We buy rehabilitation equipment by tender for a regional health service's wards and day clinics. We need a motorised arm and leg trainer for patients with weak or paralysed limbs, who use it seated in a chair or their own wheelchair.

1. Volume is 800 a year. The maker works in welded sheet steel and machined parts. Its moulding presses take nothing over 250 mm long.
2. Legs: 22 N m at the cranks, up to 60 rpm. Arms: 9 N m, up to 60 rpm. Each pair of limbs is moved, assisted or braked independently. A patient can also turn either set of cranks with the power off.
3. A leg weighs up to 15 kg, and some patients train one leg only. Offer a short pedal stroke of at most 170 mm and a long one of at least 200 mm.
4. The middles of the feet lie no more than 350 mm apart. A leg without strength is held at foot and calf, for calves 340 to 440 mm round.
5. A foot support survives 1,000 N if someone stands on it. A 150 N pull at a hand grip neither damages nor tips the trainer. Low covers survive an 800 N step.
6. One carer sets the height of the arm cranks over at least 90 mm, without tools and without the unit dropping.
7. The screen can be tilted and stays put under a 10 N touch. An emergency stop cuts both drives and survives a 100 N slap.
8. The trainer holds an ordinary wheelchair in place, with no fittings added to the chair.
9. The base stays within 1,100 x 600 mm of floor in every setting. The trainer weighs at most 55 kg, and one person rolls it through an 800 mm door.
10. No gap of 8 to 25 mm between a turning crank and the machine's body, where fingers get caught.
11. It tolerates spilled drinks, lint and daily wiping. Supply is 230 V, at most 400 W. IEC 60601-1 applies.

---

**What the patient asks of the drives**

1. Lifting one 15 kg leg on a 110 mm crank takes 147 N x 0.11 m = 16 N m. The 22 N m asked for covers that and leaves some for stiffness. A 4 kg arm on a 120 mm crank takes 4.7 N m of the 9.
2. The worst loads are accidents: 1,000 N on one foot support, and 150 N pulled toward the patient at the upper grip, 1.10 m up at the highest setting. The second tips with 165 N m.

**Keeping the feet close together**

3. The leg housing is only 50.4 mm wide, which puts the middles of the feet 306 mm apart. The leg motor and its encoder are 160 mm long. Laid across inside the housing, they would spread the feet to about 420 mm, against a limit of 350. The motor therefore lies low at the rear, under a hood.
4. Two ribbed belts bring the power forward at 20:1. One stage from a pulley of about 30 mm would need a 600 mm wheel, and the housing's nose has a radius of 150. A worm gear would be compact, but the patient could hardly turn it with the power off.
5. The motor gives 1.3 N m at 1,500 rpm: 1.3 x 20 x 0.85 = 22 N m, with 75 rpm available.
6. The crank shaft is 30 mm, in two sealed 6006 bearings 29 mm apart. The accident load acts 150.5 mm from the middle, so the nearer bearing carries 1,000 x 165 / 29 = 5.7 kN against a static rating of 8.3.
7. At the root of the shaft's square end the load bends with 121 N m on about 325 mm³ across its corners, or 370 MPa. At the pedal spindle's 12.6 mm relief it is 95 N m on 196 mm³, or 480 MPa, before tightening. Tightening at 40 N m adds about 14 kN / 125 mm² = 112 MPa. Both are quenched and tempered 42CrMo4, which yields at 750 MPa.
8. Each crank has two pedal eyes, at 75 and 110 mm, for strokes of 150 and 220. Its web runs 4.2 mm from the ring plates and 7.8 from the covers. The ring screws' heads pass in a channel.

**Holding a leg that has no strength**

9. The foot shell's sole hangs 80 mm below its pivot, so it behaves like a swing. A 7.9 mm plate under the toe balances the calf guide. Shell and doubler are S355, because the foot overhangs its pivot.
10. A hinged stay carries a padded cuff for calves of 310 to 490 mm. Instep straps hold the foot.

**An arm unit that moves**

11. The arms have their own motor. A belt from the leg drive would have to follow 128 mm of column travel, and would tie the arms to the legs' speed.
12. The arm gearmotor is 148 mm long from its output axis, and the head is about 116 wide, so it lies lengthwise with a bevel output. A 3:1 toothed belt gives 3.2 x 3 x 0.95 = 9.1 N m, with 66 rpm available.
13. The column is a 44.45 mm square tube in a 50.8 one, leaning 33° toward the patient. Its 128 mm of travel raises the cranks by 107. A sprung pin drops into holes 16 mm apart, and its threaded barrel clamps the tube into the opposite corner.
14. The arm unit weighs an estimated 9.9 kg, which is 97 N x cos 33° = 81 N along the column. An 80 N gas spring carries it when the pin is pulled.
15. Eight M8 screws in slotted ring plates hold the lean by friction. At 25 N m each clamps with about 15 kN: 8 x 15 kN x 0.15 x 0.068 m = 1.2 kN m, several times the load.

**Not tipping onto the patient**

16. With a short base the weight restores an estimated 451 N x 0.2 m = 90 N m, less than the 165 needed: about 82 N would lift the rear feet. Ballast at the rear would add about 12 kg and break the 55 kg limit. A foot that slides out could be left in by mistake, since nothing would enforce its use.
17. The front foot is therefore fixed 250 mm further out. Its own 48 N move with it, so the weight restores an estimated 90 + (451 - 48) N x 0.25 m = 191 N m. At 200 mm it would be 170, about even with the load. The price is room for chairs and a heavier tilt onto the wheels. Two M6 screws hold the foot.
18. Two bought belt retractors on the front foot hook onto the chair's frame. The front feet stand 22 mm behind the wheel axle, so a 3° tilt puts the trainer on its wheels.

**Screen, stop and wiring**

19. The console turns on fibre washers under 670 N: 0.25 x 670 N x 7.1 mm x 4 faces = 4.8 N m. Its 1.7 kg and a 10 N touch at the top of the screen need about 4.0.
20. The motors take 10 and 3.8 A of the supply's 14.6, and the electronics up to 1 A, so both cannot quite give full torque at once at top speed. Each has its own current limit. The stop button has two contacts: one drops the main relay, the other disables both motor bridges.
21. The arm loom hangs as a U inside the column and rolls with its travel. Its two plug pairs, under the nose cap and in the head, let the column and console come off.

**Making 800 a year**

- Frame, column, shells and brackets: sawn tube and laser-cut, bent sheet, welded, then powder-coated or zinc-plated.
- Shafts, spindles and spacers: turned. Cranks: milled aluminium with square tapers and a thread for a cycle crank puller.
- Crank pulley: sand-cast iron with cast windows, finished by turning.
- Hoods, leg covers and arm cover: vacuum-formed ABS, because they exceed the presses. They need draft and generous radii.
- Nose cap, console front and console cap: injection-moulded, all under 250 mm.
- Bought: motors, belts, bearings, supply, brake resistor, display, gas spring, knobs, wheels, retractors and buckles.

**Assembly and service**

1. Weld and coat the frames. Fit the feet, then slide in the front foot with its nut bar.
2. Fit the motor, then the left cheek with its pulleys.
3. Fit the supply, resistor and drive board, and loop on both belts.
4. Close the right cheek and tension the motor belt by its jack screw. The same cheek lifts off sideways for a belt change.
5. Fit the covers. Bolt the column between the ring plates, join the looms and fit the nose cap over them.
6. Slide on the arm drive, close the head and fit the console.
7. Fit the hoods, cranks, shells and grips.

**Check against the brief**

- Volume and press limit: met; the largest moulding is 220 mm wide, of 250.
- Torque, speed and independent drives: met on paper, at 22 N m and 75 rpm, and 9.1 N m and 66 rpm. That holds for each drive alone: both at full load take 14.8 A with the electronics, just over the supply's 14.6. The controller therefore holds the legs to 60 rpm: of their 240 W, 204 turn the motor, and (204 x 60/75 + 36) / 24 V = 8.3 A makes 13.1 in all. Braking with both returns up to 31 N m x 6.28/s = 195 W before losses, so the 150 W resistor's heating is to be worked out.
- Turning without power: to be tested for effort.
- One 15 kg leg: met, 16 of 22 N m. That the empty pedal keeps hanging is to be tested: its calf guide reaches over 300 mm from a pivot that comes down to 215, so if it turned over it could strike the floor or a hood. Its balance with the cuff furthest out must be calculated before that.
- Strokes, foot spacing, calves: met at 150 and 220 (limits 170 and 200), 306 (350), and 310 to 490 mm (340 to 440).
- 1,000 N on a foot support: shaft, spindle and shaft bearings hold on paper; the pedal's own bearing, which is tilted with 70 N m, and the welded shell are to be tested. Sums are still missing for that bearing's rating and for fatigue at a daily 147 + 22 / 0.075 = 440 N.
- 150 N at a grip: met on paper for tipping. The weight restores 191 N m by estimate, against 165 from the pull and about 2 from the arms' weight on the grips. Tipping is to be tested, as is damage from the pull.
- 800 N step on a hood: to be tested. A wall of 4 mm would reach an estimated 36 MPa, just under yield, and a break would bare live parts. The hoods are therefore 6 mm thick: 36 x (4/6)² = 16 MPa. Forming thins the sheet, which must start thicker to leave that.
- Arm height: met, 107 mm against 90, without tools; that the gas spring keeps the unit from dropping is to be tested.
- Screen touch: met on paper, 4.8 against 4.0 N m; friction to be tested. Emergency stop: cuts both drives by its circuit; the slap is to be tested.
- Wheelchair hold: to be tested with common chairs, which must also find room around the fixed foot.
- Floor space and door: met, about 1,025 x 470 mm of 1,100 x 600, and 624 over the grips, of 800.
- Mass: estimated at 47 kg of 55, to be weighed; the tipping sums count only 46. Rolling by one person: to be tested, since the tilt takes 191 N m / 1.1 m = 174 N at the upper grip, where a short base would take 82. But that grip gives way with its free crank, so the head must be pulled, at 0.98 m with 195 N, and it needs a handle that isn't in the model yet.
- Finger gaps: met between the leg cranks and the covers (7.8 mm), and at the arm cranks. At 22 mm from the side plates only the torque limit would protect, so the arm cranks' webs stand 29 mm from them, which leaves 29 - 3.3 = 25.7 mm over the side screws' heads. Their bosses stay 6 mm from the side plates. The pedal hubs stay 7 mm from the leg cranks, and the front foot stands clear of the heels. **Missed at the calf guides**: they pass the column's knob at 8 mm, and their stays pass the leg cranks at 20 mm, with nuts at 10. The knob must face straight away from the patient, its clamping worked out anew, and the gap between stay and crank must be closed or covered. The foot shells pass the leg cranks' domed caps at 24.5 mm, so these must be flatter. The model that follows doesn't have these three changes yet, and they hold up its release.
- Spills, lint, wiping, 400 W and IEC 60601-1: to be tested. Sealed bearings, a sloping roof over the mains inlet and two drains help. The hoods' vents are all in their sides, since on top they would lie over the brake resistor and the leg motor's encoder. The cooling is to be tested.
- Other weak spot: the loom's U flexes at about 14 mm radius, with no margin. This stays open until its wires and screened pair are chosen for that radius and cycled through the column's travel.

design.py (build123d, millimetres) builds the pieces and their assembly, and ends with product, the parts list, where each made piece names the folder of its shop programs. Its other words: bodies: what moves as one, the first standing still; joins: how the copies of a body hold; joints: a tree, each at 0 in the pose drawn; stops: copies that meet at the end of a range; couples: gears, screws, belts and cables; order: each copy with the way it comes from, and how far; show: about six seconds of the product at work; carries: the load of its use; yearly: how many are made in a year; spec: the ratings, loads, sizes and flows of such a product; drives: what moves each axis; tools: tool points with their payload; harnesses: wires and cables with their ends, holds and runs, cut to length; tolerances: datums, sizes and fits that matter, by piece. Part 1 of 5:

FILE: design.py
"""Motorised arm and leg rehabilitation trainer, used from a chair."""
import math
from functools import cache

from build123d import *


# Side-view frames: X away from the patient, Y up, Z out to the patient's right.
RIGHT, LEFT = 1, -1
SIDES = (RIGHT, LEFT)
LOW = (Align.CENTER, Align.CENTER, Align.MIN)
HIGH = (Align.CENTER, Align.CENTER, Align.MAX)

# Stock
THIN, LIGHT, SHEET, PLATE, THICK, HEAVY = 1.52, 2.28, 3.04, 4.76, 6.35, 7.94
BEND_R = 3
WALL = 2.5  # plastic covers
TUBE_WALL, TUBE_R = 3, 4  # precision tube with its inner seam scarfed
OUTER_WALL = 2.4  # the outer tubes of the three telescopes leave 1.55 for the tubes' tolerances
GLIDE, GLIDE_PAD, GLIDE_T = (85, 12), (10, 16), 0.7  # their thickness is picked for each lot of tube, to leave 0.15 of play
EDGE = 0.5  # chamfer of turned pieces
CLEAR = {3: 3.4, 4: 4.5, 5: 5.5, 6: 6.6, 8: 9}
CLINCH_HOLE = 5.4  # self-clinching nut M4

# Axes and their settings
LEG_AXIS, ARM_AXIS = (0, 325), (-460, 970)
COLUMN_FOOT, COLUMN_LEAN = (0, 482), 33
HEAD_SLOPE, CONSOLE_TILT = -10.5, 14.5
LEG_ANGLE, ARM_ANGLE = -82, -54
PEDAL_RADII, GRIP_RADIUS = (75, 110), 120
SOLE_ANGLE = {RIGHT: 41, LEFT: 53}
STAY_ANGLE = {RIGHT: 119, LEFT: 115}  # as drawn, both calf guides clear floor and hoods even if the pedals turn with the cranks
CUFF_AT = {RIGHT: 256, LEFT: 242}
GRIP_ANGLE = {RIGHT: 7, LEFT: 22}

# Base
SPINE_HALF = 25.4
SPINE_OUT = SPINE_HALF + SHEET
BASE_Z = 12
SPINE_FRONT, BASE_END = -95, 480  # the far end
SPINE_TOP = ((-107, 55), (207, 150), (410, 157))
SPINE_SHOULDER = 110
ROOF_AT, ROOF_SLOPE, ROOF_LENGTH, ROOF_TONGUE = (400, 154.5), -32, 110, (24, 35)  # its shoulder, fall and length; its tongue's length and width
DRAINS, DRAIN_D = ((250, 0), (440, 0)), 6
SPINE_TUBE, SPINE_TUBE_END = (38.1, 50.8), 195
EXTENSION, EXTENSION_SPAN = (31.75, 44.45), (-451, 45)
CROSS_AXIS, CROSS_D, CROSS_WALL, CROSS_HALF = (-458, 38), 31.75, 2, 200
SPINE_TUBE_Z = CROSS_AXIS[1] - (SPINE_TUBE[0] - EXTENSION[0]) / 2 + OUTER_WALL
SPINE_TUBE_TOP = SPINE_TUBE_Z + SPINE_TUBE[0] / 2
# The front foot is fixed this far out, so that 150 N at a grip doesn't tip the trainer.
EXTENSION_SCREWS, NUT_BAR = (-70, -20), (74, 37.5)
BAR_KEEPER = sum(EXTENSION_SCREWS) / 2
FRONT_FOOT, FRONT_FOOT_D, FOOT_SOLE_T = (CROSS_AXIS[0] + 22, 188), 25, 3  # behind the axle: tipped by 3 degrees, the trainer stands on its wheels
PLUG_IN, PLUG_COLLAR, AXLE_LENGTH = 40, 3, 25.5
WHEEL_D, WHEEL_W, WHEEL_CENTRE_D = 75, 25, 56
POST_AT, POST_SPAN, POST_WASHER_T, RETRACTOR_TAB, RETRACTOR_SWING = 180, (46, 87), 3, 6, 20
BLOCK, BLOCK_TONGUE, BLOCKS_AT, BLOCK_SCREWS = 38.1, 19, (106, 355), ((-11, 11), (11, 11))
BAFFLE_X, BAFFLE_TOP = 78, 119
HOOD_SPAN, HOOD_HALF, HOOD_Z, HOOD_R, HOOD_EDGE_R, HOOD_DRAFT = (198, 482), 234, (10, 118), 86, 22, 3
HOOD_WALL, LEDGE_W, LEDGE_PLAY, LEDGE_ARC = 6, 14, 0.3, 58  # the hood's inner edge lies on a ledge along its crown and this far down each shoulder
PAN_SPAN, PAN_HALF, PAN_TOP = (205.5, 474.5), 210, 34
HOOD_SCREWS, HOOD_SCREW_Z = (60, 185), 26
SIDE_VENTS, SIDE_VENT_D = [(x, z) for x in range(-78, 79, 12) for z in range(53, 90, 12)], 8  # facing the resistor's fins, and beside its fans to let air in
REAR_FOOT = (450, 192)
GROMMET_D, GROMMETS = 20, ((245, 38), (292, 38), (424, 70))
INLET_Z, INLET_CUT = 62, (27.5, 47.5)  # IEC 60320 C14 snap-in cut-out
SUPPLY_AT, SUPPLY_SIZE, SUPPLY_HOLES = (320, 100), (215, 115, 30), (150, 50)
RESISTOR_AT, RESISTOR_SIZE, RESISTOR_HOLES = (335, 185), (165, 40, 20), 153
RESISTOR_FINS, RESISTOR_FAN = (13, 9, 83), (50, 10)  # count, pitch, top; size, depth
BOARD_AT, BOARD_SIZE, BOARD_HOLES, BOARD_LIFT, BOARD_T = (270, -128), (110, 150), (100, 70), 8, 1.6
EARTH_AT = (452, 50)

# Leg housing
NOSE_R, COVER_HALF, COVER_GAP, COVER_EDGE_R, COVER_DRAFT = 150, 25.2, 5, 7, 3
COVER_LINE = ((130, 111, 10), (447, 111, 10), (193, 451.5, -80), (*LEG_AXIS, NOSE_R))
DIMPLE_CIRCLE, DIMPLES, DIMPLE_BALL, DIMPLE_DEPTH = 131, 16, 14, 1.4
COVER_HOLE = 32
COVER_SCREWS = ((250, 272), (285, 180))
BAND_T, BAND_SPAN, BAND_INSET, BAND_RUNS = 1.5, (-11, 9), WALL + 0.35, (350, 158)
BAND_SLOTS = ((128, 30, 10), (113.5, 14, 10))  # both under the nose cap, for the loom and the cap's spacer: angle, length, width
CAP_LINE = ((0, 410, 8), (0, 528, 8), (-92, 477, 13), (-108, 410, 8))
CAP_HALF, CAP_PULL, CAP_SPACER = 24.5, 125, 15

# Leg drive
CHEEK_OUT = COVER_HALF - WALL
CHEEK_IN = CHEEK_OUT - PLATE
CHEEK_POSTS, POST_D, POST_SPIGOT = ((-49, 446), (228, 284)), 12, (7.5, 1.5)
CAP_SEAT = POST_D / 2 + CAP_SPACER + WALL
STEP_AXIS, MOTOR_AXIS, IDLER_AXIS = (203, 204), (372, 60), (153.5, 265)
CRANK_PULLEY_D, STEP_SMALL_D, STEP_LARGE_D, MOTOR_PULLEY_D, IDLER_D = 240, 46, 120, 28, 45  # 20:1 at the belts' cords
RIB_PITCH, GROOVE_DEPTH, GROOVE_ROOT, GROOVE_ANGLE, BELT_BACK = 2.34, 2, 0.5, 40, 1.6  # ISO 9982 PJ
CRANK_BELT, MOTOR_BELT = (8, 6), (-9.5, 4)  # plane, ribs
B6001, B6003, B6006, B3203 = (12, 28, 8), (17, 35, 10), (30, 55, 13), (17, 40, 17.5)
SEAT = {size: size[1] - 0.01 for size in (B6003, B3203)} | {B6001: B6001[1] - 0.015, B6006: B6006[1] + 0.025}  # M7, and N7 in the pulleys; the leg bearings slide to their places in retaining compound
JOURNAL = {size: size[0] + 0.01 for size in (B6003, B6006, B3203)}  # these inner rings turn under their load
LIMITS = {17: (0.001, 0.015), 30: (0.002, 0.017), 28: (-0.023, -0.007)}  # ISO 286: the journals from k5 to m5, the bores within N7
BORE_CLIP = {B6003: (37, 1.5), B3203: (42.5, 1.75)}  # DIN 472: groove, thickness
LEG_BEARING_AT, LEG_SHIM_T, END_FLOAT = 8, 0.3, 0.1  # the shims are picked to leave this float
LEG_SHOULDER = LEG_BEARING_AT + B6006[2] + LEG_SHIM_T + END_FLOAT / 2
HOUSING_D, HOUSING_SPIGOT, HOUSING_CIRCLE = 88, 61, 38.5
PULLEY_FACE, PULLEY_WEB, PULLEY_HUB, PULLEY_RIM, PULLEY_WINDOWS = -1.5, 4.5, 6.5, 16.4, (66, 6, 25)
PULLEY_HUB_D, PULLEY_BORE = 56, JOURNAL[B6006] - 0.03  # pressed on
PULLEY_LAND = (37, 1)  # bears on the inner ring alone: diameter, height
STEP_HALF = CHEEK_IN - 1.5
IDLER_WAY, IDLER_BOLTS, IDLER_SLOT = 52, (31, 46), 24
MOTOR_D, MOTOR_LENGTH, MOTOR_CIRCLE, MOTOR_SPIGOT, MOTOR_SLOT, MOTOR_SHAFT = 80, 140, 32.5, 32, 14, 12
MOTOR_FACE, MOTOR_WINDOW, MOTOR_CLAMPS = SPINE_OUT + SHEET, (74, 60, 8), ((-44, 30), (44, 30), (44, -30))
JACK_TAB, JACK_W, JACK_OUT, JACK_TOP = 64, 20, 13, 21  # from the motor's axis; width; from the spine's side to the screw, and to the top
JACK_LUG_AT = JACK_TAB + SHEET + MOTOR_SLOT / 2 + 3
SET_SCREW_AT = 2.5
MAGNET_R, INDEX_AT, SENSOR_SIZE, SENSOR_FLANGE, SENSOR_HOLES = 100, (14, 226), (28, 11, 13), 3, 20
SQUARE, SQUARE_D, TAPER, TAPER_GRIP = 12.65, 17, 2, 0.04  # cycle square taper, JIS: across the flats at its end, over the corners, angle a side
LEG_KEY, ARM_KEY = (8, 16, -1, 2), (5, 14, -27, 2.5)  # seats of DIN 6885 keys: width, length, place, corner radius

# Column
RING_T, RING_R, RING_BORE, RING_CIRCLE, RING_SLOT = 3.42, 96, 53, 68, 20
RING_ANGLES = (2, 106, 182, 286)
RING_SLOTS = (2, 102, 182, 282)
RING_LINE = ((*LEG_AXIS, RING_R), (-1, 515, 4), (-57, 531, 3), (-43, 444, -30))
NECK_SCREWS, NECK_KEEPER = ((-37, 512.5), (1, 495)), (-23, 489)
SPACER_D, RING_SPACER_D = 14, 18
SLEEVE, SLEEVE_SPAN, SLEEVE_MITRE = 50.8, (-2, 268), 28
INNER, INNER_WALL, INNER_FOOT = 44.45, 2.5, 166
KNOB_AT, INDEX_PITCH, INDEX_HOLES, INDEX_D = 224, 16, range(-1, 8), 8.5
COLUMN_RANGE = [-INDEX_PITCH * INDEX_HOLES[k] for k in (-1, 0)]
COLUMN_TRAVEL, SLOT_SHIFT = COLUMN_RANGE[1] - COLUMN_RANGE[0], -sum(COLUMN_RANGE) / 2
COLUMN_STOP, STOP_SLOT, STOP_END = 190, 6.6, 6.1
LOOM_SCREW, MAST_AT, MAST_W, MAST_TIES = 20, 15.5, 16, (84, 165, 246, 290)
LOOM_NOTCH = (18, 22)  # the loom leaves the sleeve's mouth for its plug under the nose cap; the notch's edges are rounded
STRUT_PIN, STRUT_SEAT, STRUT_D, STRUT_ROD, STRUT_BODY = (-2, 30), 469, 18, 8, 235  # the gas spring that carries the arm unit
SADDLE_LEG, SADDLE_LENGTH = 29, 46
BOSS_D, BOSS_LENGTH, KNOB_D, KNOB_THREAD = 16.9, 22, 56, 12
INDEX_BOSS_D, INDEX_BOSS_SPAN, INDEX_THREAD, INDEX_PIN, INDEX_PULL = 22, (1.5, 18), 16, (8, 5), 6
INDEX_BARREL, KNOB_RIM, KNOB_FACE = 21, (29, 43), (48, 45)  # the calf guide passes 8 clear of this knob in every setting
PIVOT_HOLE = 8.3

# Arm head, from the arm axis
HEAD_FLOOR = -42
BEAM, BEAM_SPAN, BEAM_AT = 25.4, (26, 180), -21
SOCKET, SOCKET_SPAN, HEAD_TRAVEL, HEAD_STOP = 31.75, (118, 205), 35, 132
HEAD_KNOB_AT, HEAD_KNOB_LEAN, HEAD_KNOB_D, KNOB_HOLE = 173, -22, 50, 14
GUSSET_AT, GUSSET_R, BOSS_NOTCH = 187, 26, 20
HEAD_PLATE, HEAD_PLATE_HALF, LOOM_HOLE = (156, 302), 26, (218, GROMMET_D)  # the loom's plugs pass its grommet
HEAD_PLATE_AT = BEAM_AT - SOCKET / 2 - SHEET
TRAY_HALF, TRAY_FLANGE = 40, ((42, HEAD_FLOOR), (206, HEAD_FLOOR), (206, 22), (175, 22), (160, 7), (42, 7))
TRAY_NOSE, TRAY_NOSE_HALF, TRAY_BOSS_D, TRAY_BOSS_SPAN = -61, 48, 10, (36, 42.2)
TRAY_WEBS, TRAY_WEB_H = (44, 70), 22  # they tie the flanges, which carry the console, to the cheeks
GEAR_AXIS, GEAR_HOLES, GEAR_W, GEAR_SHAFT = (62, 28.5), 34, 42, 10
ARM_TEETH, TOOTH_PITCH, PITCH_LINE, ARM_BELT_AT, ARM_BELT_W = (45, 15), 5, 0.57, -27, 15  # HTD 5M
ARM_TUBE_D, ARM_TUBE_SPAN, ARM_PULLEY_END = 44, (-17, 40), -36
ARM_INDEX, SENSOR_LIFT, SENSOR_WINDOW = (0, 29), 8, 13  # the sensor's nose looks through the motor cheek, 3.3 from its magnet
ARM_NOSE_R, ARM_NOSE_HALF, ARM_BOSS_R, ARM_TOP = 65, 53, 34, 75
ARM_TAIL_LINE = ((10, -90, 12), (342, -90, 12), (206, ARM_TOP - 32, 32), (52, ARM_TOP - 50, 48))
ARM_FLANKS = (((60, HEAD_FLOOR, 51), 0.002, 0.09), ((317, HEAD_FLOOR, 30), 0.3, 0.22))
SHAFT_NOTCH, LEAD_NOTCH = 26, (143, 46, 16)
SIDE_IN, EAR_IN, JOGGLE = 55, 39, (64, 94)
HINGE, EAR_R, TILT_RANGE = (173, 108), 12, (-77, 8)  # the console stays 25 clear of the grips
EAR_NOSE_R, EAR_NOSE_LEAD = 14.4, 28.7  # the yoke's web stops on two noses of each ear
SIDE_SCREWS = ((55, -2), (190, 12))

# Cranks and grips, from the middle plane
LEG_BOSS, LEG_WEB, LEG_EYE_R = (29, 57), 33, 14
HEAD_WAY = (RING_CIRCLE + 2, 28, 36.5)  # the ring screws' heads pass in a channel, and no gap behind the web reaches 8: middle, width, floor
ARM_BOSS, ARM_WEB = (64, 101), 87  # the web turns more than 25 clear of the side screws' heads
CRANK_WAIST = 9
FLANK_SCREW, FLANK_TAP = (62, -CRANK_WAIST, ARM_WEB + 6), 7
CRANK_RECESS, CRANK_EDGE_R, DRAW_UP, RUN_OUT_D = 10, 3, 1.5, 9.525
EXTRACTOR, EXTRACTOR_LENGTH = 22, 8.5  # ISO 6695 extractor thread M22x1, for a cycle crank puller
LEG_SQUARE_END, ARM_SQUARE_END = (boss[1] - CRANK_RECESS - DRAW_UP for boss in (LEG_BOSS, ARM_BOSS))
PEDAL_STUB, PEDAL_LOCK_AT = 15, LEG_BOSS[1] - 9
RELIEF, SPINDLE_KEY = (12.6, 3), (8, 9)  # round thread relief: root, width; hexagon socket: flats, depth
GRIP_TUBE, GRIP_WALL, GRIP_D = 15.875, 1.5, 30
GRIP_LINE = ((130, 0, 0), (155, -35, -35), (262, -35, 35), (297, 80, 0))
GUARD_D, GUARD_DOME_D, GUARD_NECK_D, GUARD_SPAN, THUMB_AT, THUMB_HOLE = 62, 56, 32, (104, 153), 143, 4
GRIP_SEAT = GUARD_SPAN[0] + 4.5

# Foot shell, from the pedal pivot and the inner wall
SHELL_AT, SHELL_W, SOLE, HEEL, HEEL_R = 84, 133, -80, -119, 28
FOOT_MIDDLE = (SHELL_W + PLATE) / 2
WALL_CORNER = (-101, -57, 15.5)
INNER_WALL_LINE = ((116, -17, 6), (0, 0, 27), (-104, -32, 8), WALL_CORNER)
OUTER_WALL_LINE = ((96, -61, 6), (-104, -35, 8), WALL_CORNER)
TOE_INNER, TOE_OUTER, WALL_HEEL, HEEL_TOP = 143, 109, HEEL + HEEL_R + 4, -32
HUB_D, HUB_HOLE, HUB_LIP, HUB_SPAN = 48, 45, 35, (-20, 9)  # it leaves 7 to the crank
DOUBLER_LINE = ((-60, -66, 6), (94, -66, 6), (94, -24, 6), (0, 0, 26.5), (-48, -14, 10))
SOLE_PLATE = (28, 116)  # rear edge, width; it runs to the toe, backs the straps and balances the calf guide of an empty shell
MAT_T = 2
DOT_AT, DOT_D = (-65, -56), 34
STRAP_AT, STRAP_W, STRAP_T, STRAP_CROWN, STRAP_R, STRAP_FOOT = 54, 50, 2, -33, 57, 20
STRAP_SCREWS, STRAP_INSET = 50, 12
TAB_AT, TAB_W, TAB_H = 65, 66, 22  # low tabs leave buckle and adjuster 105 to take up, which brings the pad down to 40 over the mat
PAD_LINE = ((-52, 62), (-27, 47), (27, 47), (42, 42), (45, 51), (27, STRAP_R), (-27, STRAP_R), (-47, 70))
PAD_ARC, PAD_EDGE_R = 100, 4
LADDER_W, LADDER_T, LADDER_SEAM = 16, 1.5, 18  # the toothed straps
STAY_PIVOT, STAY_RANGE, STAY_TAIL, STAY_W, STAY_ROOT_W = (-38, -15), (95, 125), 44, 28, 44
STAY_WASHER_T = 0.8
STAY_AT = -STAY_WASHER_T - THICK
CLAMP_AT, GUIDE_AT, CUFF_RANGE, CLAMP_D = 193, 165, (240, 310), 40
CUFF_R, CUFF_T, CUFF_W, CUFF_TILT, CUFF_OFF, BOW_W, BOW_SCREWS = 63, 5, 58, -10, 8, 44, 22
BOW_END, BOW_SHIFT = 35, -12
CUFF_OVAL, CUFF_LAP, CUFF_TAB, CUFF_TAB_W = 10, (150, 255), (82, 200), 50  # its ends lap by 120 over the shin, for calves of 310 to 490 round; angles from the back

# Console: X across, Y up from the hinge, Z back from its face
PANEL_FACE, PANEL_HALF, PANEL_SPAN, PANEL_SEAM, PANEL_DEPTH, PANEL_TOP = -36, 110, (28, 207), 33.5, 49.5, 237
BACK_HALF = 91
SCREEN, SCREEN_AT, DISPLAY = (172, 129), 124.5, (186, 137, 9)
KEY_STRIP, KEYS_AT, KEY, KEY_PITCH = (178, 23), 44.5, (47, 17), 122
BADGE, BADGE_AT, SOUND_HOLE = (72, 12), 198.5, 2
PANEL_BOSSES = [(x, y) for y in (38, 198) for x in (-82, 82)]
PANEL_BOSS_TOP, LUG_T = 11.5, 1.5
CAP_SCREWS, CAP_SCREW_Z = (-55, 55), 32
CAP_SHOULDER = ((106.7, -6, 3), (95.2, 8, 14), (85, 10, 20))
CAP_BROW = ((-2.9, -6, 3), (-14.4, 9, 14), (-20, 14, 16), (-45.5, 27, 3), (-46.7, -6, 3))
PLUG_Z, STOP_SOCKET, SOCKET_HOLE = 16, (48, 52), 12.3
FOIL_T, KEY_TAIL, BACK_WING = 0.6, -35, 19
CONSOLE_BOARD, CONSOLE_HOLES, CONSOLE_BOARD_AT = (90, 60), (80, 50), (0, 125, 17)
YOKE_T, YOKE_SPAN, YOKE_WEB, YOKE_EAR = 3.42, (-11, 20), 13, 11
YOKE_IN = EAR_IN + SHEET + 1.6
KEYED_AT, KEYED_HALF, KEYED_PLAY, DISC_SET = EAR_IN - 1.6 - THIN, 11, 0.15, 0.9
STEM_W, STEM_TOP, STUDS = 44, 138, ((-12, 61), (12, 61), (0, 126))
STOP_SHELF, STOP_D, STOP_SCREWS = 174, 40, (-11, 11)
BRACKET_PIN = (0, 108)


# ---------------------------------------------------------------- frames and sketch helpers
def turned_to(x, y, angle=0):
    return Pos(x, y) * Rot(0, 0, angle)


def polar(r, angle, centre=(0, 0)):
    return (centre[0] + r * math.cos(math.radians(angle)), centre[1] + r * math.sin(math.radians(angle)))


def outward(frame, side, at, off):
    """A place on that side of a frame, with its Z pointing away from the middle plane."""
    return frame * Pos(*at, side * off) * Rot(90 - 90 * side, 0, 0)


def inward(frame, side, at, off):
    return outward(frame, side, at, off) * FLIP


def beside(frame, side, off, thickness):
    """The place of a flat plate that serves on either side."""
    return frame * Pos(0, 0, off if side == RIGHT else -off - thickness)


def corner(size):
    """From the axis of a square tube to its rounded corner."""
    return (size / 2 - TUBE_R) * math.sqrt(2) + TUBE_R


FLIP = Rot(180, 0, 0)
SIDE = Rot(90, 0, 0)
LEG = SIDE * Pos(*LEG_AXIS)
STEP = SIDE * Pos(*STEP_AXIS)
MOTOR = SIDE * Pos(*MOTOR_AXIS)
IDLER = SIDE * turned_to(*IDLER_AXIS, IDLER_WAY)
CAP = SIDE * turned_to(*CHEEK_POSTS[0], CAP_PULL)
COLUMN = SIDE * turned_to(*COLUMN_FOOT, COLUMN_LEAN)
HEAD = SIDE * turned_to(*ARM_AXIS, HEAD_SLOPE)
GEAR = HEAD * Pos(*GEAR_AXIS)
CONSOLE = HEAD * turned_to(*HINGE, CONSOLE_TILT)
PANEL = CONSOLE * Pos(PANEL_FACE, 0) * Rot(0, 90, 0)
LEG_SHAFT = LEG * Rot(0, 0, LEG_ANGLE)
ARM_SHAFT = SIDE * turned_to(*ARM_AXIS, ARM_ANGLE)
PAN = Pos(0, 0, BASE_Z + SHEET)
COLUMN_CORNER = Plane((0, KNOB_AT, 0), x_dir=(0, 1, 0), z_dir=(1, 0, 1)).location
SOCKET_UNDER = turned_to(HEAD_KNOB_AT, BEAM_AT - (BEAM + KNOB_THREAD) / 2, HEAD_KNOB_LEAN) * Rot(90, 0, 0)
LEG_CRANK = {s: outward(LEG_SHAFT * Rot(0, 0, 90 - 90 * s), s, (0, 0), 0) for s in SIDES}
ARM_CRANK = {s: outward(ARM_SHAFT * Rot(0, 0, 90 - 90 * s), s, (0, 0), 0) for s in SIDES}
SHELL = {s: SIDE * Pos(0, 0, s * SHELL_AT) * turned_to(*polar(s * PEDAL_RADII[0], LEG_ANGLE, LEG_AXIS), SOLE_ANGLE[s]) for s in SIDES}
INSTEP = {s: SHELL[s] * Pos(STRAP_AT, STRAP_CROWN, s * FOOT_MIDDLE) for s in SIDES}
TABS = {s: SHELL[s] * Pos(TAB_AT, STRAP_CROWN, s * FOOT_MIDDLE) for s in SIDES}
STAY = {s: SHELL[s] * turned_to(*STAY_PIVOT, STAY_ANGLE[s]) for s in SIDES}
SLIDER = {s: STAY[s] * Pos(CUFF_AT[s], 0) for s in SIDES}
BOW = {s: SLIDER[s] * Pos(0, BOW_SHIFT, -s * STAY_WASHER_T) * Rot(0, 0, CUFF_TILT) * Rot(0, 90 - 90 * s, 0) for s in SIDES}
GRIP = {s: SIDE * turned_to(*polar(s * GRIP_RADIUS, ARM_ANGLE, ARM_AXIS), GRIP_ANGLE[s]) * Rot(0, 90 - 90 * s, 0) for s in SIDES}
RETRACTOR = {s: Pos(CROSS_AXIS[0], -s * POST_AT, POST_SPAN[1] + POST_WASHER_T) * Rot(0, 0, 90 - 90 * s + s * RETRACTOR_SWING) for s in SIDES}
RING_SCREWS = [polar(RING_CIRCLE, a, LEG_AXIS) for a in RING_ANGLES]
HOUSING_SCREWS = [polar(HOUSING_CIRCLE, 45 + 90 * k) for k in range(4)]
MOTOR_SCREWS = [polar(MOTOR_CIRCLE, 45 + 90 * k) for k in range(4)]
GEAR_SCREWS = [(x * GEAR_HOLES / 2, y * GEAR_HOLES / 2) for x in SIDES for y in SIDES]
DIMPLE_SPOTS = [polar(DIMPLE_CIRCLE, (k + 0.5) * 360 / DIMPLES, LEG_AXIS) for k in range(DIMPLES)]
INDEX_SCREWS = [(INDEX_AT[0] + s * SENSOR_HOLES / 2, INDEX_AT[1]) for s in SIDES]
ARM_INDEX_SCREWS = [(ARM_INDEX[0] + s * SENSOR_HOLES / 2, ARM_INDEX[1]) for s in SIDES]
SUPPLY_SCREWS = [(SUPPLY_AT[0] + x * SUPPLY_HOLES[0] / 2, -SUPPLY_AT[1] + y * SUPPLY_HOLES[1] / 2) for x in SIDES for y in SIDES]
RESISTOR_SCREWS = [(RESISTOR_AT[0] + x * RESISTOR_HOLES / 2, -RESISTOR_AT[1]) for x in SIDES]
BOARD_SCREWS = [(BOARD_AT[0] + x * BOARD_HOLES[0] / 2, -BOARD_AT[1] + y * BOARD_HOLES[1]) for x in SIDES for y in (-1, 0, 1)]
STRAP_BOLTS = [(x * STRAP_SCREWS / 2, z * (STRAP_R - STRAP_INSET)) for z in SIDES for x in SIDES]
EAR_NOSES = [(*polar(EAR_NOSE_R, 90 + CONSOLE_TILT + at + math.copysign(EAR_NOSE_LEAD, at), HINGE), 0) for at in TILT_RANGE]
SIDE_LINE = ((-56, -40, 2), (274, -40, 2), (-442, -736, 1000), (164, 65, -4), (177, 101, 8), EAR_NOSES[0], (*HINGE, EAR_R), EAR_NOSES[1],
             (155, 112.3, -3), (109, 63, 4), (124, 24.5, -3), (495, -2451, 2500), (-55, -14, 2))
INNER_TOP = (HEAD_PLATE_AT - (HEAD.inverse() * COLUMN).position.Y) / math.cos(math.radians(COLUMN_LEAN - HEAD_SLOPE))


def tangents(circles, grow=0, closed=True):
    """The straights of a line led round circles (x, y, r): r > 0 turns left, r < 0 right. grow shifts it to its right."""
    spans = []
    for a, b in zip(circles, [*circles[1:], circles[0]] if closed else circles[1:]):
        way = math.degrees(math.atan2(b[1] - a[1], b[0] - a[0]) - math.asin((b[2] - a[2]) / math.dist(a[:2], b[:2])))
        spans.append((Vector(polar(a[2] + grow, way - 90, a)), Vector(polar(b[2] + grow, way - 90, b))))
    return spans


def led_round(circles, grow=0, closed=True):
    spans, edges = tangents(circles, grow, closed), []
    for k, (start, end) in enumerate(spans):
        edges.append(Edge.make_line(start, end))
        onward = spans[(k + 1) % len(spans)][0]
        if (closed or k + 1 < len(spans)) and (onward - end).length > 1e-6:
            edges.append(Edge.make_tangent_arc(end, end - start, onward))
    return edges


def facing_up(edges):
    face = Face(Wire(edges))
    return face if face.normal_at().Z > 0 else -face


def outline(circles, grow=0):
    """A face of straights and tangent arcs."""
    return facing_up(led_round(circles, grow))


def strip(circles, thickness, grow=0):
    """The section of a bent strip, which lies to the right of the line round the circles."""
    one, other = (led_round(circles, g, False) for g in (grow, grow + thickness))
    return facing_up([*one, Edge.make_line(one[-1] @ 1, other[-1] @ 1), *other, Edge.make_line(one[0] @ 0, other[0] @ 0)])


def beyond(centre, radius, angle, by):
    """The end of a line that runs on straight from a circle at that angle, anticlockwise for by > 0."""
    return (*polar(by, angle + 90, polar(radius, angle, centre)), 0)


def channel(half, floor, top, thickness):
    """A U section from its inside sizes."""
    return strip([(-half, top, 0), (BEND_R - half, floor + BEND_R, BEND_R), (half - BEND_R, floor + BEND_R, BEND_R), (half, top, 0)], thickness)


def box_section(w, h, wall):
    with BuildSketch(mode=Mode.PRIVATE) as section:
        RectangleRounded(w, h, TUBE_R)
        RectangleRounded(w - 2 * wall, h - 2 * wall, TUBE_R - wall, mode=Mode.SUBTRACT)
    return section.sketch


def stepped(start, *steps, bore=False):
    """A turned contour as (diameter, z), from steps (diameter, up to z), with its free corners chamfered."""
    way, line = (-1 if bore else 1), []
    for k, (d, end) in enumerate(steps):
        free = [not 0 <= j < len(steps) or way * (d - steps[j][0]) > 3 * EDGE for j in (k - 1, k + 1)]
        line += [(d - 2 * way * EDGE, start), (d, start + EDGE)] if free[0] else [(d, start)]
        line += [(d, end - EDGE), (d - 2 * way * EDGE, end)] if free[1] else [(d, end)]
        start = end
    return line


def half_section(outside, bore=None):
    """The face that a turned piece is revolved from, about Z."""
    bore = bore or [(0, outside[0][1]), (0, outside[-1][1])]
    return Face(Wire.make_polygon([(d / 2, 0, z) for d, z in [*outside, *bore[::-1]]]))


def rib_planes(belt):
    return [belt[0] + (k - (belt[1] - 1) / 2) * RIB_PITCH for k in range(belt[1])]


def groove_sections(d, belt):
    mouth = GROOVE_ROOT / 2 + GROOVE_DEPTH * math.tan(math.radians(GROOVE_ANGLE / 2))
    flanks = ((0, -mouth), (0, mouth), (-GROOVE_DEPTH, GROOVE_ROOT / 2), (-GROOVE_DEPTH, -GROOVE_ROOT / 2))
    return [Face(Wire.make_polygon([(d / 2 + r, 0, z + w) for r, w in flanks])) for z in rib_planes(belt)]


def tapped_section(d, mouth, depth):
    """The half section of a blind tapped hole with its tap drill's run-on; a negative depth runs toward -Z."""
    way, core = math.copysign(1, depth), (d - PITCH[d]) / 2
    floor = mouth + depth + way * 3 * PITCH[d]
    return Face(Wire.make_polygon([(r, 0, z) for r, z in ((0, mouth), (d / 2, mouth), (d / 2, mouth + depth), (core, mouth + depth), (core, floor), (0, floor + way * 0.6 * core))]))


def discs(d, spots):
    return [Pos(*at) * Face(Wire.make_circle(d / 2)) for at in spots]


PITCH = {3: 0.5, 4: 0.7, 5: 0.8, 6: 1, 8: 1.25, 12: 1.75, 16: 1.5, 22: 1}

# Turned contours: outside, then bore
AXLE_PLUG = (stepped(-PLUG_IN, (CROSS_D - 2 * CROSS_WALL - 0.25, 0), (31, PLUG_COLLAR), (11.9, PLUG_COLLAR + AXLE_LENGTH)),)
RETRACTOR_POST = stepped(POST_SPAN[0], (31, POST_SPAN[1])), stepped(POST_SPAN[0], (CLEAR[8], POST_SPAN[1]), bore=True)
CHEEK_POST = (stepped(-CHEEK_IN - POST_SPIGOT[1], (POST_SPIGOT[0] - 0.02, -CHEEK_IN), (POST_D, CHEEK_IN), (POST_SPIGOT[0] - 0.02, CHEEK_IN + POST_SPIGOT[1])),)
BEARING_HOUSING = (stepped(LEG_BEARING_AT, (HOUSING_D, CHEEK_IN), (HOUSING_SPIGOT - 0.03, CHEEK_OUT - 0.2)),
                   stepped(LEG_BEARING_AT, (SEAT[B6006], LEG_SHOULDER), (47, CHEEK_OUT - 0.2), bore=True))
LEG_SHAFT_END = [(JOURNAL[B6006], 23), (B6006[0] - 1, 23.5), (24, 23.5), (SQUARE_D, 27), (SQUARE_D, LEG_SQUARE_END - EDGE), (SQUARE_D - 1, LEG_SQUARE_END)]
LEG_SHAFT_LINE = ([*[(d, -z) for d, z in LEG_SHAFT_END[::-1]], (JOURNAL[B6006], PULLEY_HUB), (36, PULLEY_HUB), (36, LEG_BEARING_AT), (JOURNAL[B6006], LEG_BEARING_AT), *LEG_SHAFT_END],)
CRANK_PULLEY = ([(PULLEY_LAND[0], -LEG_BEARING_AT), *[(d, PULLEY_LAND[1] - LEG_BEARING_AT) for d in (PULLEY_LAND[0], PULLEY_HUB_D)],
                 (PULLEY_HUB_D + 1, PULLEY_FACE - 2.5), (PULLEY_HUB_D + 6, PULLEY_FACE), (CRANK_PULLEY_D, PULLEY_FACE), *stepped(PULLEY_FACE, (CRANK_PULLEY_D, PULLEY_RIM))[2:]],
                [*stepped(-LEG_BEARING_AT, (PULLEY_BORE, PULLEY_HUB), bore=True), (PULLEY_HUB_D, PULLEY_HUB), (PULLEY_HUB_D + 5, PULLEY_WEB),
                 (CRANK_PULLEY_D - 19, PULLEY_WEB), (CRANK_PULLEY_D - 14, PULLEY_WEB + 2.5), (CRANK_PULLEY_D - 14, PULLEY_RIM)])
STEP_PULLEY = (stepped(-STEP_HALF, (STEP_LARGE_D, -3), (STEP_SMALL_D, STEP_HALF)),
               stepped(-STEP_HALF, (SEAT[B6001], B6001[2] - STEP_HALF), (24, STEP_HALF - B6001[2]), (SEAT[B6001], STEP_HALF), bore=True))
STEP_GAP, ARM_GAP = (B6001[2] - STEP_HALF, STEP_HALF - B6001[2]), (ARM_TUBE_SPAN[0] + B6003[2], ARM_TUBE_SPAN[1] - B6003[2])  # between each pair of inner rings
STEP_SPACER = stepped(STEP_GAP[0], (16.5, STEP_GAP[1])), stepped(STEP_GAP[0], (B6001[0] + 0.1, STEP_GAP[1]), bore=True)
ARM_SPACER = stepped(ARM_GAP[0], (21.5, ARM_GAP[1])), stepped(ARM_GAP[0], (B6003[0] + 0.1, ARM_GAP[1]), bore=True)
STEP_WAIST, ARM_WAIST = ((size[0] - 0.4, gap[0] + 3, gap[1] - 3) for size, gap in ((B6001, STEP_GAP), (B6003, ARM_GAP)))  # the shafts are relieved between their seats: diameter, from, to
STEP_AXLE = (stepped(-CHEEK_IN, (16.5, -STEP_HALF), (B6001[0], CHEEK_IN)),)
MOTOR_PULLEY = stepped(-16, (MOTOR_PULLEY_D, 8)), stepped(-16, (MOTOR_SHAFT, 8), bore=True)
IDLER_STUD = (stepped(0.5 - CHEEK_IN, (9.9, THICK - CHEEK_IN), (16.5, 0), (B6001[0], 19.5)),)
IDLER_ROLLER = stepped(-1.5, (IDLER_D, 16)), stepped(-1.5, (25, 0), (SEAT[B6001], 16), bore=True)
RING_SPACER = [[(d, CHEEK_OUT), *stepped(CHEEK_OUT, (d, SPINE_HALF), bore=d < RING_SPACER_D)[2:]] for d in (RING_SPACER_D, CLEAR[8])]
TRAY_BOSS = stepped(TRAY_BOSS_SPAN[0], (TRAY_BOSS_D - 0.2, TRAY_HALF), (13.5, TRAY_BOSS_SPAN[1]))[:-2] + [(13.5, TRAY_BOSS_SPAN[1])], [(6, z) for z in TRAY_BOSS_SPAN]
SIDE_SPACER = stepped(TRAY_BOSS_SPAN[1], (SPACER_D, SIDE_IN)), stepped(TRAY_BOSS_SPAN[1], (CLEAR[6], SIDE_IN), bore=True)
INDEX_BOSS = stepped(INDEX_BOSS_SPAN[0], (INDEX_BOSS_D - 0.1, INDEX_BOSS_SPAN[1])), [(INDEX_THREAD, z) for z in INDEX_BOSS_SPAN]
KNOB_BOSS = stepped(0, (BOSS_D, BOSS_LENGTH)), [(KNOB_THREAD, 0), (KNOB_THREAD, BOSS_LENGTH)]
PEDAL_THREAD, PEDAL_PITCH = 14.29, 1.27  # ISO 6695 pedal thread 9/16 x 20, left-handed on the left, at pedals and grips
PEDAL_SEAT = SHELL_AT + HUB_SPAN[0] + 7.5
PEDAL_CLIP, GRIP_CLIP = PEDAL_SEAT + B3203[2], GRIP_SEAT + B3203[2]
PEDAL_SPINDLE = (stepped(LEG_BOSS[1] - PEDAL_STUB, (PEDAL_THREAD, LEG_BOSS[1]), (24, PEDAL_SEAT), (JOURNAL[B3203], PEDAL_CLIP + 3)),)  # its collar is drawn against the crank with 40 N m
PEDAL_HUB = stepped(HUB_SPAN[0], (HUB_D, 0), (HUB_HOLE - 0.2, HUB_SPAN[1])), stepped(HUB_SPAN[0], (SEAT[B3203], PEDAL_CLIP - SHELL_AT), (HUB_LIP, HUB_SPAN[1]), bore=True)
CLAMP_WHEEL = stepped(0, (18, 3), (CLAMP_D, 10)), [(6, 0), (6, 10)]
ARM_TUBE = stepped(ARM_TUBE_SPAN[0], (ARM_TUBE_D, ARM_TUBE_SPAN[1])), stepped(ARM_TUBE_SPAN[0], (SEAT[B6003], ARM_TUBE_SPAN[1]), bore=True)
ARM_TUBE_CLIPS = (ARM_TUBE_SPAN[1] - B6003[2] - BORE_CLIP[B6003][1], ARM_TUBE_SPAN[0] + B6003[2])
ARM_SHAFT_LINE = (stepped(-ARM_SQUARE_END, (B6003[0] - 0.03, ARM_TUBE_SPAN[0] - 1))[:-1]  # the bearings slide over the pulley's seat, and up a lead-in
                  + stepped(ARM_TUBE_SPAN[0], (JOURNAL[B6003], ARM_TUBE_SPAN[1]), (21.5, ARM_BOSS[0] - 6), (SQUARE_D, ARM_SQUARE_END))[1:],)
GRIP_SPINDLE = (stepped(ARM_WEB, (PEDAL_THREAD, ARM_BOSS[1]), (21, GRIP_SEAT), (JOURNAL[B3203], GRIP_CLIP + 3)),)
GUARD_DOME = ((GUARD_DOME_D, GUARD_SPAN[0] + 14), (GUARD_NECK_D, GUARD_SPAN[0] + 33), 22)  # from, to, radius
GRIP_GUARD = ([(GUARD_D - 2, GUARD_SPAN[0]), (GUARD_D, GUARD_SPAN[0] + 1), (GUARD_D, GUARD_SPAN[0] + 4), (GUARD_DOME_D, GUARD_SPAN[0] + 6), *GUARD_DOME[:2], (GUARD_NECK_D, GUARD_SPAN[1] - 1), (GRIP_D, GUARD_SPAN[1])],
              stepped(GUARD_SPAN[0], (SEAT[B3203], GRIP_CLIP), (30, GRIP_LINE[0][0]), (16, GUARD_SPAN[1]), bore=True))
CLIP_GROOVE = 1.1  # DIN 471: 11.5 on a shaft of 12, 16.2 on one of 17
END_TAP = {5: 11, 6: 12, 8: 14}


# ---------------------------------------------------------------- base
def make_spine_side():
    floor, over = BASE_Z + SHEET, PAN_TOP + 1
    with BuildPart() as side:
        with BuildSketch():
            with BuildLine():
                ThreePointArc(*SPINE_TOP)
                Polyline(SPINE_TOP[2], (BASE_END, SPINE_SHOULDER), (BASE_END, over), (PAN_SPAN[1] - 7, over), (PAN_SPAN[1] - 7, floor), (PAN_SPAN[0] + 7, floor),
                         (PAN_SPAN[0] + 7, over), (PAN_SPAN[0] - 0.3, over), (PAN_SPAN[0] - 0.3, BASE_Z), (SPINE_FRONT, BASE_Z), (SPINE_FRONT, 36))
                TangentArc((SPINE_FRONT, 36), (SPINE_TOP[0][0], 51), tangent=(0, 1))
                Line((SPINE_TOP[0][0], 51), SPINE_TOP[0])
            make_face()
            add(discs(GROMMET_D, GROMMETS), mode=Mode.SUBTRACT)
            with Locations(MOTOR_AXIS):  # the motor comes in on the left, and its belt is put on from the right
                RectangleRounded(*MOTOR_WINDOW, mode=Mode.SUBTRACT)
                with Locations(*MOTOR_CLAMPS):
                    Circle(CLEAR[6] / 2, mode=Mode.SUBTRACT)
        extrude(amount=SHEET, dir=(0, 0, 1))
    return side.part


def trim_line():
    """The covers end just above the spine's arched edge."""
    return Edge.make_three_point_arc(*[(x, y + 0.6) for x, y in SPINE_TOP])


def on_spine(x):
    """A frame that lies along the spine's arched edge, just under it."""
    arc = trim_line()
    angle = math.degrees(math.acos((x - arc.arc_center.X) / arc.radius))
    return turned_to(*polar(arc.radius - 1.2, angle, tuple(arc.arc_center)), angle - 90)


BLOCKS = [on_spine(x) for x in BLOCKS_AT]
CHEEK_BOLTS = [tuple((block * Pos(*at)).position)[:2] for block in BLOCKS for at in BLOCK_SCREWS]


def make_cheek_block():
    with BuildPart() as block:  # welded across the spine, outside both belts
        with Locations((0, BLOCK_TONGUE)):
            Box(BLOCK, BLOCK, 2 * SPINE_HALF, align=(Align.CENTER, Align.MAX, Align.CENTER))
        with Locations(*[(0, 0, s * SPINE_HALF) for s in SIDES]):
            Box(BLOCK, BLOCK, 2 * (SPINE_HALF - CHEEK_IN), align=(Align.CENTER, Align.MIN, Align.CENTER), mode=Mode.SUBTRACT)
        with Locations(*BLOCK_SCREWS):
            Hole(3)
    return block.part


def make_spine_tube():
    with BuildPart() as tube:
        extrude(Plane.YZ.offset(SPINE_FRONT) * box_section(*SPINE_TUBE, OUTER_WALL), SPINE_TUBE_END - SPINE_FRONT)
        with Locations(*[Location((x, 0, 0), (-90, 0, 0)) for x in EXTENSION_SCREWS]):
            Cylinder(CLEAR[6] / 2, SPINE_TUBE[0], align=LOW, mode=Mode.SUBTRACT)
        with Locations(Location((BAR_KEEPER, 0, 0), (-90, 0, 0))):
            Cylinder(2, SPINE_TUBE[0], align=LOW, mode=Mode.SUBTRACT)
    return tube.part


def make_baffle():
    with BuildPart() as baffle:  # keeps fingers from the belts
        with BuildSketch():
            RectangleRounded(2 * SPINE_HALF, BAFFLE_TOP - SPINE_TUBE_TOP, 2, align=(Align.CENTER, Align.MIN))
        extrude(amount=SHEET)
    return baffle.part


def make_end_plate():
    top = ROOF_AT[1] + (BASE_END - ROOF_AT[0]) * math.tan(math.radians(ROOF_SLOPE))
    with BuildPart() as plate:
        with BuildSketch():
            with Locations((0, BASE_Z - INLET_Z)):
                Rectangle(2 * SPINE_HALF, top - BASE_Z, align=(Align.CENTER, Align.MIN))
            RectangleRounded(*INLET_CUT, 1.5, mode=Mode.SUBTRACT)
        extrude(amount=THIN)
    return plate.part


def make_spine_roof():
    """Welded tight between the spine's sides. Its tongue laps under the rim band, and its eave sheds spills beyond the mains inlet."""
    with BuildPart() as roof:
        with BuildSketch() as plan:
            Rectangle(ROOF_LENGTH, 2 * SPINE_HALF, align=(Align.MIN, Align.CENTER))
            fillet(plan.vertices().group_by(Axis.X)[-1], 6)
            RectangleRounded(2 * ROOF_TONGUE[0], ROOF_TONGUE[1], 3)
        extrude(amount=THIN)
    return roof.part


def make_rear_pan():
    middle, half = sum(PAN_SPAN) / 2, (PAN_SPAN[1] - PAN_SPAN[0]) / 2
    with BuildPart() as pan:
        extrude(Plane.XZ * Pos(middle, 0) * channel(half - SHEET, BASE_Z + SHEET, PAN_TOP, SHEET), PAN_HALF, both=True)
        with BuildSketch():
            add(discs(CLEAR[4], SUPPLY_SCREWS) + discs(CLINCH_HOLE, RESISTOR_SCREWS) + discs(4, [(EARTH_AT[0], -EARTH_AT[1])]) + discs(3, BOARD_SCREWS))
            add(discs(CLEAR[8], [(REAR_FOOT[0], s * REAR_FOOT[1]) for s in SIDES]) + discs(DRAIN_D, DRAINS))
        extrude(amount=PAN_TOP, mode=Mode.SUBTRACT)
        with BuildSketch(Plane.YZ):
            add(discs(CLINCH_HOLE, [(s * y, HOOD_SCREW_Z) for s in SIDES for y in HOOD_SCREWS]))
        extrude(amount=BASE_END, mode=Mode.SUBTRACT)
    return pan.part


HOOD_LEAN = math.tan(math.radians(HOOD_DRAFT))
HOOD_SHOULDERS = [(s * ((HOOD_SPAN[1] - HOOD_SPAN[0]) / 2 - HOOD_LEAN * (HOOD_Z[1] - HOOD_R - HOOD_Z[0]) - HOOD_R * math.hypot(1, HOOD_LEAN)), HOOD_Z[1] - HOOD_R) for s in SIDES]

def hood_body(wall=0, past=0):
    """The hood's outside, or with wall its inside; past lengthens it at both open sides."""
    low, foot = HOOD_Z[0], (HOOD_SPAN[1] - HOOD_SPAN[0]) / 2 - wall + HOOD_LEAN * past
    with BuildPart(mode=Mode.PRIVATE) as body:
        with BuildSketch(Plane.XZ.offset(SPINE_OUT + 0.5 - past)):
            add(outline([(-foot, low - past, 0), (foot, low - past, 0), *[(*at, HOOD_R - wall) for at in HOOD_SHOULDERS]]))
        extrude(amount=HOOD_HALF + past)
        split(bisect_by=Plane((0, wall - HOOD_HALF, low), z_dir=(0, 1, -2 * HOOD_LEAN)))
        fillet(body.faces().sort_by(Axis.Y)[0].edges().sort_by(Axis.Z)[1:], HOOD_EDGE_R - wall)
    return body.part


def make_rear_hood():
    with BuildPart() as hood:
        add(hood_body())
        add(hood_body(HOOD_WALL, 1), mode=Mode.SUBTRACT)
        with BuildSketch(Plane.YZ):
            add(discs(CLEAR[5], [(-y, HOOD_SCREW_Z) for y in HOOD_SCREWS]))
        extrude(amount=BASE_END, both=True, mode=Mode.SUBTRACT)
        with BuildSketch(Plane.XZ.offset(PAN_HALF)):
            add(discs(SIDE_VENT_D, SIDE_VENTS))
        extrude(amount=HOOD_HALF - PAN_HALF, mode=Mode.SUBTRACT)
    return hood.part


def make_hood_ledge():
    radius = HOOD_R - HOOD_WALL - LEDGE_PLAY - LIGHT
    x, y, _ = beyond(HOOD_SHOULDERS[0], radius, 90 - LEDGE_ARC, -4)
    with BuildPart() as ledge:  # welded from below
        extrude(strip([(x, y, 0), *[(*at, radius) for at in HOOD_SHOULDERS], (-x, y, 0)], LIGHT), LEDGE_W)
    return ledge.part


def make_extension_tube():
    with BuildPart() as tube:
        extrude(Plane.YZ.offset(EXTENSION_SPAN[0]) * box_section(*EXTENSION, TUBE_WALL), EXTENSION_SPAN[1] - EXTENSION_SPAN[0])
        with Locations((CROSS_AXIS[0], 0)):
            Cylinder(CROSS_D / 2, 2 * EXTENSION[1], mode=Mode.SUBTRACT)
        with BuildSketch(Plane.XZ):
            add(discs(CLEAR[6], [(x, 0) for x in EXTENSION_SCREWS]) + discs(CLEAR[4], [(BAR_KEEPER, 0)]))
        extrude(amount=-EXTENSION[0], mode=Mode.SUBTRACT)
    return tube.part


def make_nut_bar():
    """Its keeper screw and the clamp screws still reach through it when it lies on the tube's floor."""
    with BuildPart() as bar:  # clamps the extension tube's top wall to the spine tube's
        with BuildSketch():
            with Locations((sum(EXTENSION_SCREWS) / 2, 0)):
                RectangleRounded(*NUT_BAR, 3)
            add(discs(6, [(x, 0) for x in EXTENSION_SCREWS]) + discs(CLEAR[4], [(BAR_KEEPER, 0)]), mode=Mode.SUBTRACT)
        extrude(amount=HEAVY)
    return bar.part


def make_foot_lug():
    front = CROSS_AXIS[0] - FRONT_FOOT[0] - 6
    with BuildPart() as lug:  # welded under the cross tube
        with BuildSketch():
            add(outline([(front, -10, 2), (0, 0, 9), (front, 10, 2)]))
            Circle(4, mode=Mode.SUBTRACT)
        extrude(amount=HEAVY)
    return lug.part


def make_cross_tube():
    with BuildPart() as tube:
        Cylinder(CROSS_D / 2, 2 * CROSS_HALF)
        Hole(CROSS_D / 2 - CROSS_WALL)
        with Locations(*[Location((0, 0, s * POST_AT), (-90, 0, 0)) for s in SIDES]):
            Cylinder(CLEAR[8] / 2, CROSS_D, align=LOW, mode=Mode.SUBTRACT)
    return tube.part


def make_axle_plug():
    with BuildPart() as plug:
        revolve(half_section(*AXLE_PLUG))
        revolve(tapped_section(6, PLUG_COLLAR + AXLE_LENGTH, -END_TAP[6]), mode=Mode.SUBTRACT)
        with Locations(Location((0, 0, POST_AT - CROSS_HALF), (90, 0, 0))):
            Hole(4)
    return plug.part


def make_retractor_post():
    with BuildPart() as post:
        revolve(half_section(*RETRACTOR_POST))
        with Locations(Location((0, 0, CROSS_AXIS[1]), (90, 0, 0))):
            Cylinder(CROSS_D / 2, 2 * CROSS_D, mode=Mode.SUBTRACT)
    return post.part


# ---------------------------------------------------------------- leg drive
def cheek_blank():
    """It ends above the spine, so that the right one lifts off sideways for a change of belts."""
    with BuildPart() as cheek:
        with BuildSketch():
            add(outline([(94, 135, 10), (366, 168, 9.5), (245, 268, 16), (*LEG_AXIS, 120)]))
            add(outline([(*LEG_AXIS, 30), (*CHEEK_POSTS[0], 10)]))
            with Locations(trim_line().arc_center):
                Circle(trim_line().radius + 0.6, mode=Mode.SUBTRACT)
            add(discs(HOUSING_SPIGOT, [LEG_AXIS]) + discs(IDLER_SLOT + 14, [IDLER_AXIS]) + discs(16, DIMPLE_SPOTS), mode=Mode.SUBTRACT)
            add(discs(CLEAR[8], RING_SCREWS) + discs(POST_SPIGOT[0], CHEEK_POSTS) + discs(4, COVER_SCREWS) + discs(3, INDEX_SCREWS), mode=Mode.SUBTRACT)
            add(discs(6, [polar(r, IDLER_WAY, IDLER_AXIS) for r in IDLER_BOLTS]), mode=Mode.SUBTRACT)
        extrude(amount=PLATE)
    return cheek.part


CHEEK_SINKS = {5: [*CHEEK_POSTS, STEP_AXIS, *[(LEG_AXIS[0] + x, LEG_AXIS[1] + y) for x, y in HOUSING_SCREWS]], 6: CHEEK_BOLTS}
SINK_D = {5: 11.2, 6: 13.44}  # ISO 10642


def make_right_cheek():
    with BuildPart() as cheek:
        add(cheek_blank())
        for d, spots in CHEEK_SINKS.items():
            with Locations(*[(*at, PLATE) for at in spots]):
                CounterSinkHole(CLEAR[d] / 2, SINK_D[d] / 2, counter_sink_angle=90)
    return cheek.part


def mirrored(piece):
    with BuildPart() as other:
        add(piece)
        mirror(about=Plane.XY, mode=Mode.REPLACE)
    return other.part


def make_left_cheek():
    return mirrored(make_right_cheek())


def make_cheek_post():
    with BuildPart() as post:
        revolve(half_section(*CHEEK_POST))
        revolve([tapped_section(5, s * (CHEEK_IN + POST_SPIGOT[1]), -s * END_TAP[5]) for s in SIDES], mode=Mode.SUBTRACT)
        with Locations(Rot(0, 90, 0)):
            Hole(2)
    return post.part


def make_bearing_housing():
    with BuildPart() as housing:
        revolve(half_section(*BEARING_HOUSING))
        with Locations(*HOUSING_SCREWS):
            Hole(2.5)
    return housing.part


def flat_line(boss, end):
    """The centres of the two arcs that bound a tapered flat; the inner one is its run-out."""
    slope = math.radians(TAPER)
    return [(z, SQUARE / 2 + (end - z) * math.tan(slope) + RUN_OUT_D / 2 / math.cos(slope)) for z in (boss - 0.5, end + RUN_OUT_D)]


def square_ends(boss, end):
    """What the mill takes off both ends of a crank shaft."""
    with BuildPart(mode=Mode.PRIVATE) as waste:
        with BuildSketch(Plane.ZX, Plane.ZY):
            add(outline([(*at, RUN_OUT_D / 2) for at in flat_line(boss, end)]))
            mirror(about=Plane.XZ)
            mirror(about=Plane.YZ)
        extrude(amount=SQUARE_D / 2, both=True)
    return waste.part


def key_floor(key, shaft):
    return shaft / 2 - {5: 3, 8: 4}[key[0]]


def key_outline(key):
    width, length, _, radius = key
    with BuildSketch(mode=Mode.PRIVATE) as seat:
        RectangleRounded(length, width, radius) if 2 * radius < width else SlotOverall(length, width)
    return seat.sketch


def parallel_key(key, shaft):
    with BuildPart(mode=Mode.PRIVATE) as part:
        extrude(Plane.YZ.offset(key_floor(key, shaft)) * turned_to(0, key[2], 90) * key_outline(key), key[0])
    return part.part


def make_leg_shaft():
    with BuildPart() as shaft:
        revolve(half_section(*LEG_SHAFT_LINE))
        add([square_ends(LEG_BOSS[0], LEG_SQUARE_END), parallel_key(LEG_KEY, B6006[0])], mode=Mode.SUBTRACT)
        revolve([tapped_section(8, s * LEG_SQUARE_END, -s * END_TAP[8]) for s in SIDES], mode=Mode.SUBTRACT)
    return shaft.part


KEYWAY_TO = B6006[0] / 2 + 3.3


def make_crank_pulley():
    circle, count, radius = PULLEY_WINDOWS
    with BuildPart() as pulley:
        revolve(half_section(*CRANK_PULLEY))
        revolve(groove_sections(CRANK_PULLEY_D, CRANK_BELT), mode=Mode.SUBTRACT)
        with PolarLocations(circle, count, 180 / count):
            Hole(radius)
        Box(KEYWAY_TO, LEG_KEY[0], 2 * CHEEK_IN, align=(Align.MIN, Align.CENTER, Align.CENTER), mode=Mode.SUBTRACT)
        with Locations((MAGNET_R, 0, PULLEY_FACE)):
            add(plain_turned(([(6.1, 0), (6.1, 3), (0.1, 4.8)],)), mode=Mode.SUBTRACT)
    return pulley.part


def make_step_pulley():
    with BuildPart() as pulley:
        revolve(half_section(*STEP_PULLEY))
        revolve(groove_sections(STEP_LARGE_D, MOTOR_BELT) + groove_sections(STEP_SMALL_D, CRANK_BELT), mode=Mode.SUBTRACT)
    return pulley.part


def waist_section(d, start, end):
    """What a round-nosed tool takes off a shaft between two seats."""
    return Plane.XZ * outline([((d + RELIEF[1]) / 2, z, RELIEF[1] / 2) for z in (start, end)])


def make_step_spacer():
    return plain_turned(STEP_SPACER)


def make_step_axle():
    with BuildPart() as axle:
        revolve(half_section(*STEP_AXLE))
        revolve(waist_section(*STEP_WAIST), mode=Mode.SUBTRACT)
        revolve([tapped_section(5, s * CHEEK_IN, -s * END_TAP[5]) for s in SIDES], mode=Mode.SUBTRACT)
    return axle.part


def make_motor_pulley():
    with BuildPart() as pulley:
        revolve(half_section(*MOTOR_PULLEY))
        revolve(groove_sections(MOTOR_PULLEY_D, MOTOR_BELT), mode=Mode.SUBTRACT)
        with Locations(Location((0, 0, SET_SCREW_AT), (0, 90, 0))):
            Cylinder(2.5, MOTOR_PULLEY_D, align=LOW, mode=Mode.SUBTRACT)
    return pulley.part


def make_motor_plate():
    """The jack screw draws it back by its tab to tension the motor belt, and three screws then clamp it; all four heads lie under the left hood."""
    (x, y), half = MOTOR_CLAMPS[1], JACK_W / 2
    with BuildPart() as plate:
        with BuildSketch():
            RectangleRounded(2 * x + MOTOR_SLOT + 16, 2 * y + 16, 8)
        extrude(amount=SHEET)
        extrude(Plane.XZ * strip([(x, SHEET, 0), (JACK_TAB - BEND_R, SHEET + BEND_R, BEND_R), (JACK_TAB, JACK_TOP, 0)], SHEET), half, both=True)
        with BuildSketch():
            add(discs(MOTOR_SPIGOT + 0.2, [(0, 0)]) + discs(CLEAR[6], MOTOR_SCREWS))
            with Locations(*[(along, -over) for along, over in MOTOR_CLAMPS]):
                SlotCenterToCenter(MOTOR_SLOT, CLEAR[6])
        extrude(amount=SHEET, mode=Mode.SUBTRACT)
        with Locations(Location((JACK_TAB, 0, JACK_OUT), (0, 90, 0))):
            Hole(CLINCH_HOLE / 2)
    return plate.part


def make_jack_lug():
    with BuildPart() as lug:
        with BuildSketch() as face:
            with Locations((-JACK_OUT, 0)):
                Rectangle(JACK_TOP, JACK_W, align=(Align.MIN, Align.CENTER))
            fillet(face.vertices().group_by(Axis.X)[-1], 5)
            Circle(CLEAR[4] / 2, mode=Mode.SUBTRACT)
        extrude(amount=PLATE)
    return lug.part


def make_idler_bracket():
    with BuildPart() as bracket:
        with BuildSketch():
            add(outline([(0, 0, 13), (IDLER_BOLTS[1] + IDLER_SLOT / 2, 0, 10)]))
            Circle(5, mode=Mode.SUBTRACT)
            with Locations((sum(IDLER_BOLTS) / 2, 0)):
                SlotCenterToCenter(IDLER_BOLTS[1] - IDLER_BOLTS[0] + IDLER_SLOT, CLEAR[6], mode=Mode.SUBTRACT)
        extrude(amount=THICK)
    return bracket.part


def clip_groove(d, start):
    return half_section([(d + 3, start), (d + 3, start + CLIP_GROOVE)], [(d, start), (d, start + CLIP_GROOVE)])


def bore_groove(size, clip):
    """The groove of a bore circlip that stands on clip: diameter, from, to."""
    d, thickness = BORE_CLIP[size]
    return d, clip - 0.05, clip + thickness + 0.05


def groove_section(d, start, end):
    return half_section([(d, start), (d, end)])


PEDAL_GROOVE, GRIP_GROOVE = (bore_groove(B3203, seat - BORE_CLIP[B3203][1]) for seat in (PEDAL_SEAT - SHELL_AT, GRIP_SEAT))
ARM_TUBE_GROOVES = [bore_groove(B6003, clip) for clip in ARM_TUBE_CLIPS]


def make_idler_stud():
    with BuildPart() as stud:
        revolve(half_section(*IDLER_STUD))
        revolve(clip_groove(11.5, 2 * B6001[2]), mode=Mode.SUBTRACT)
    return stud.part
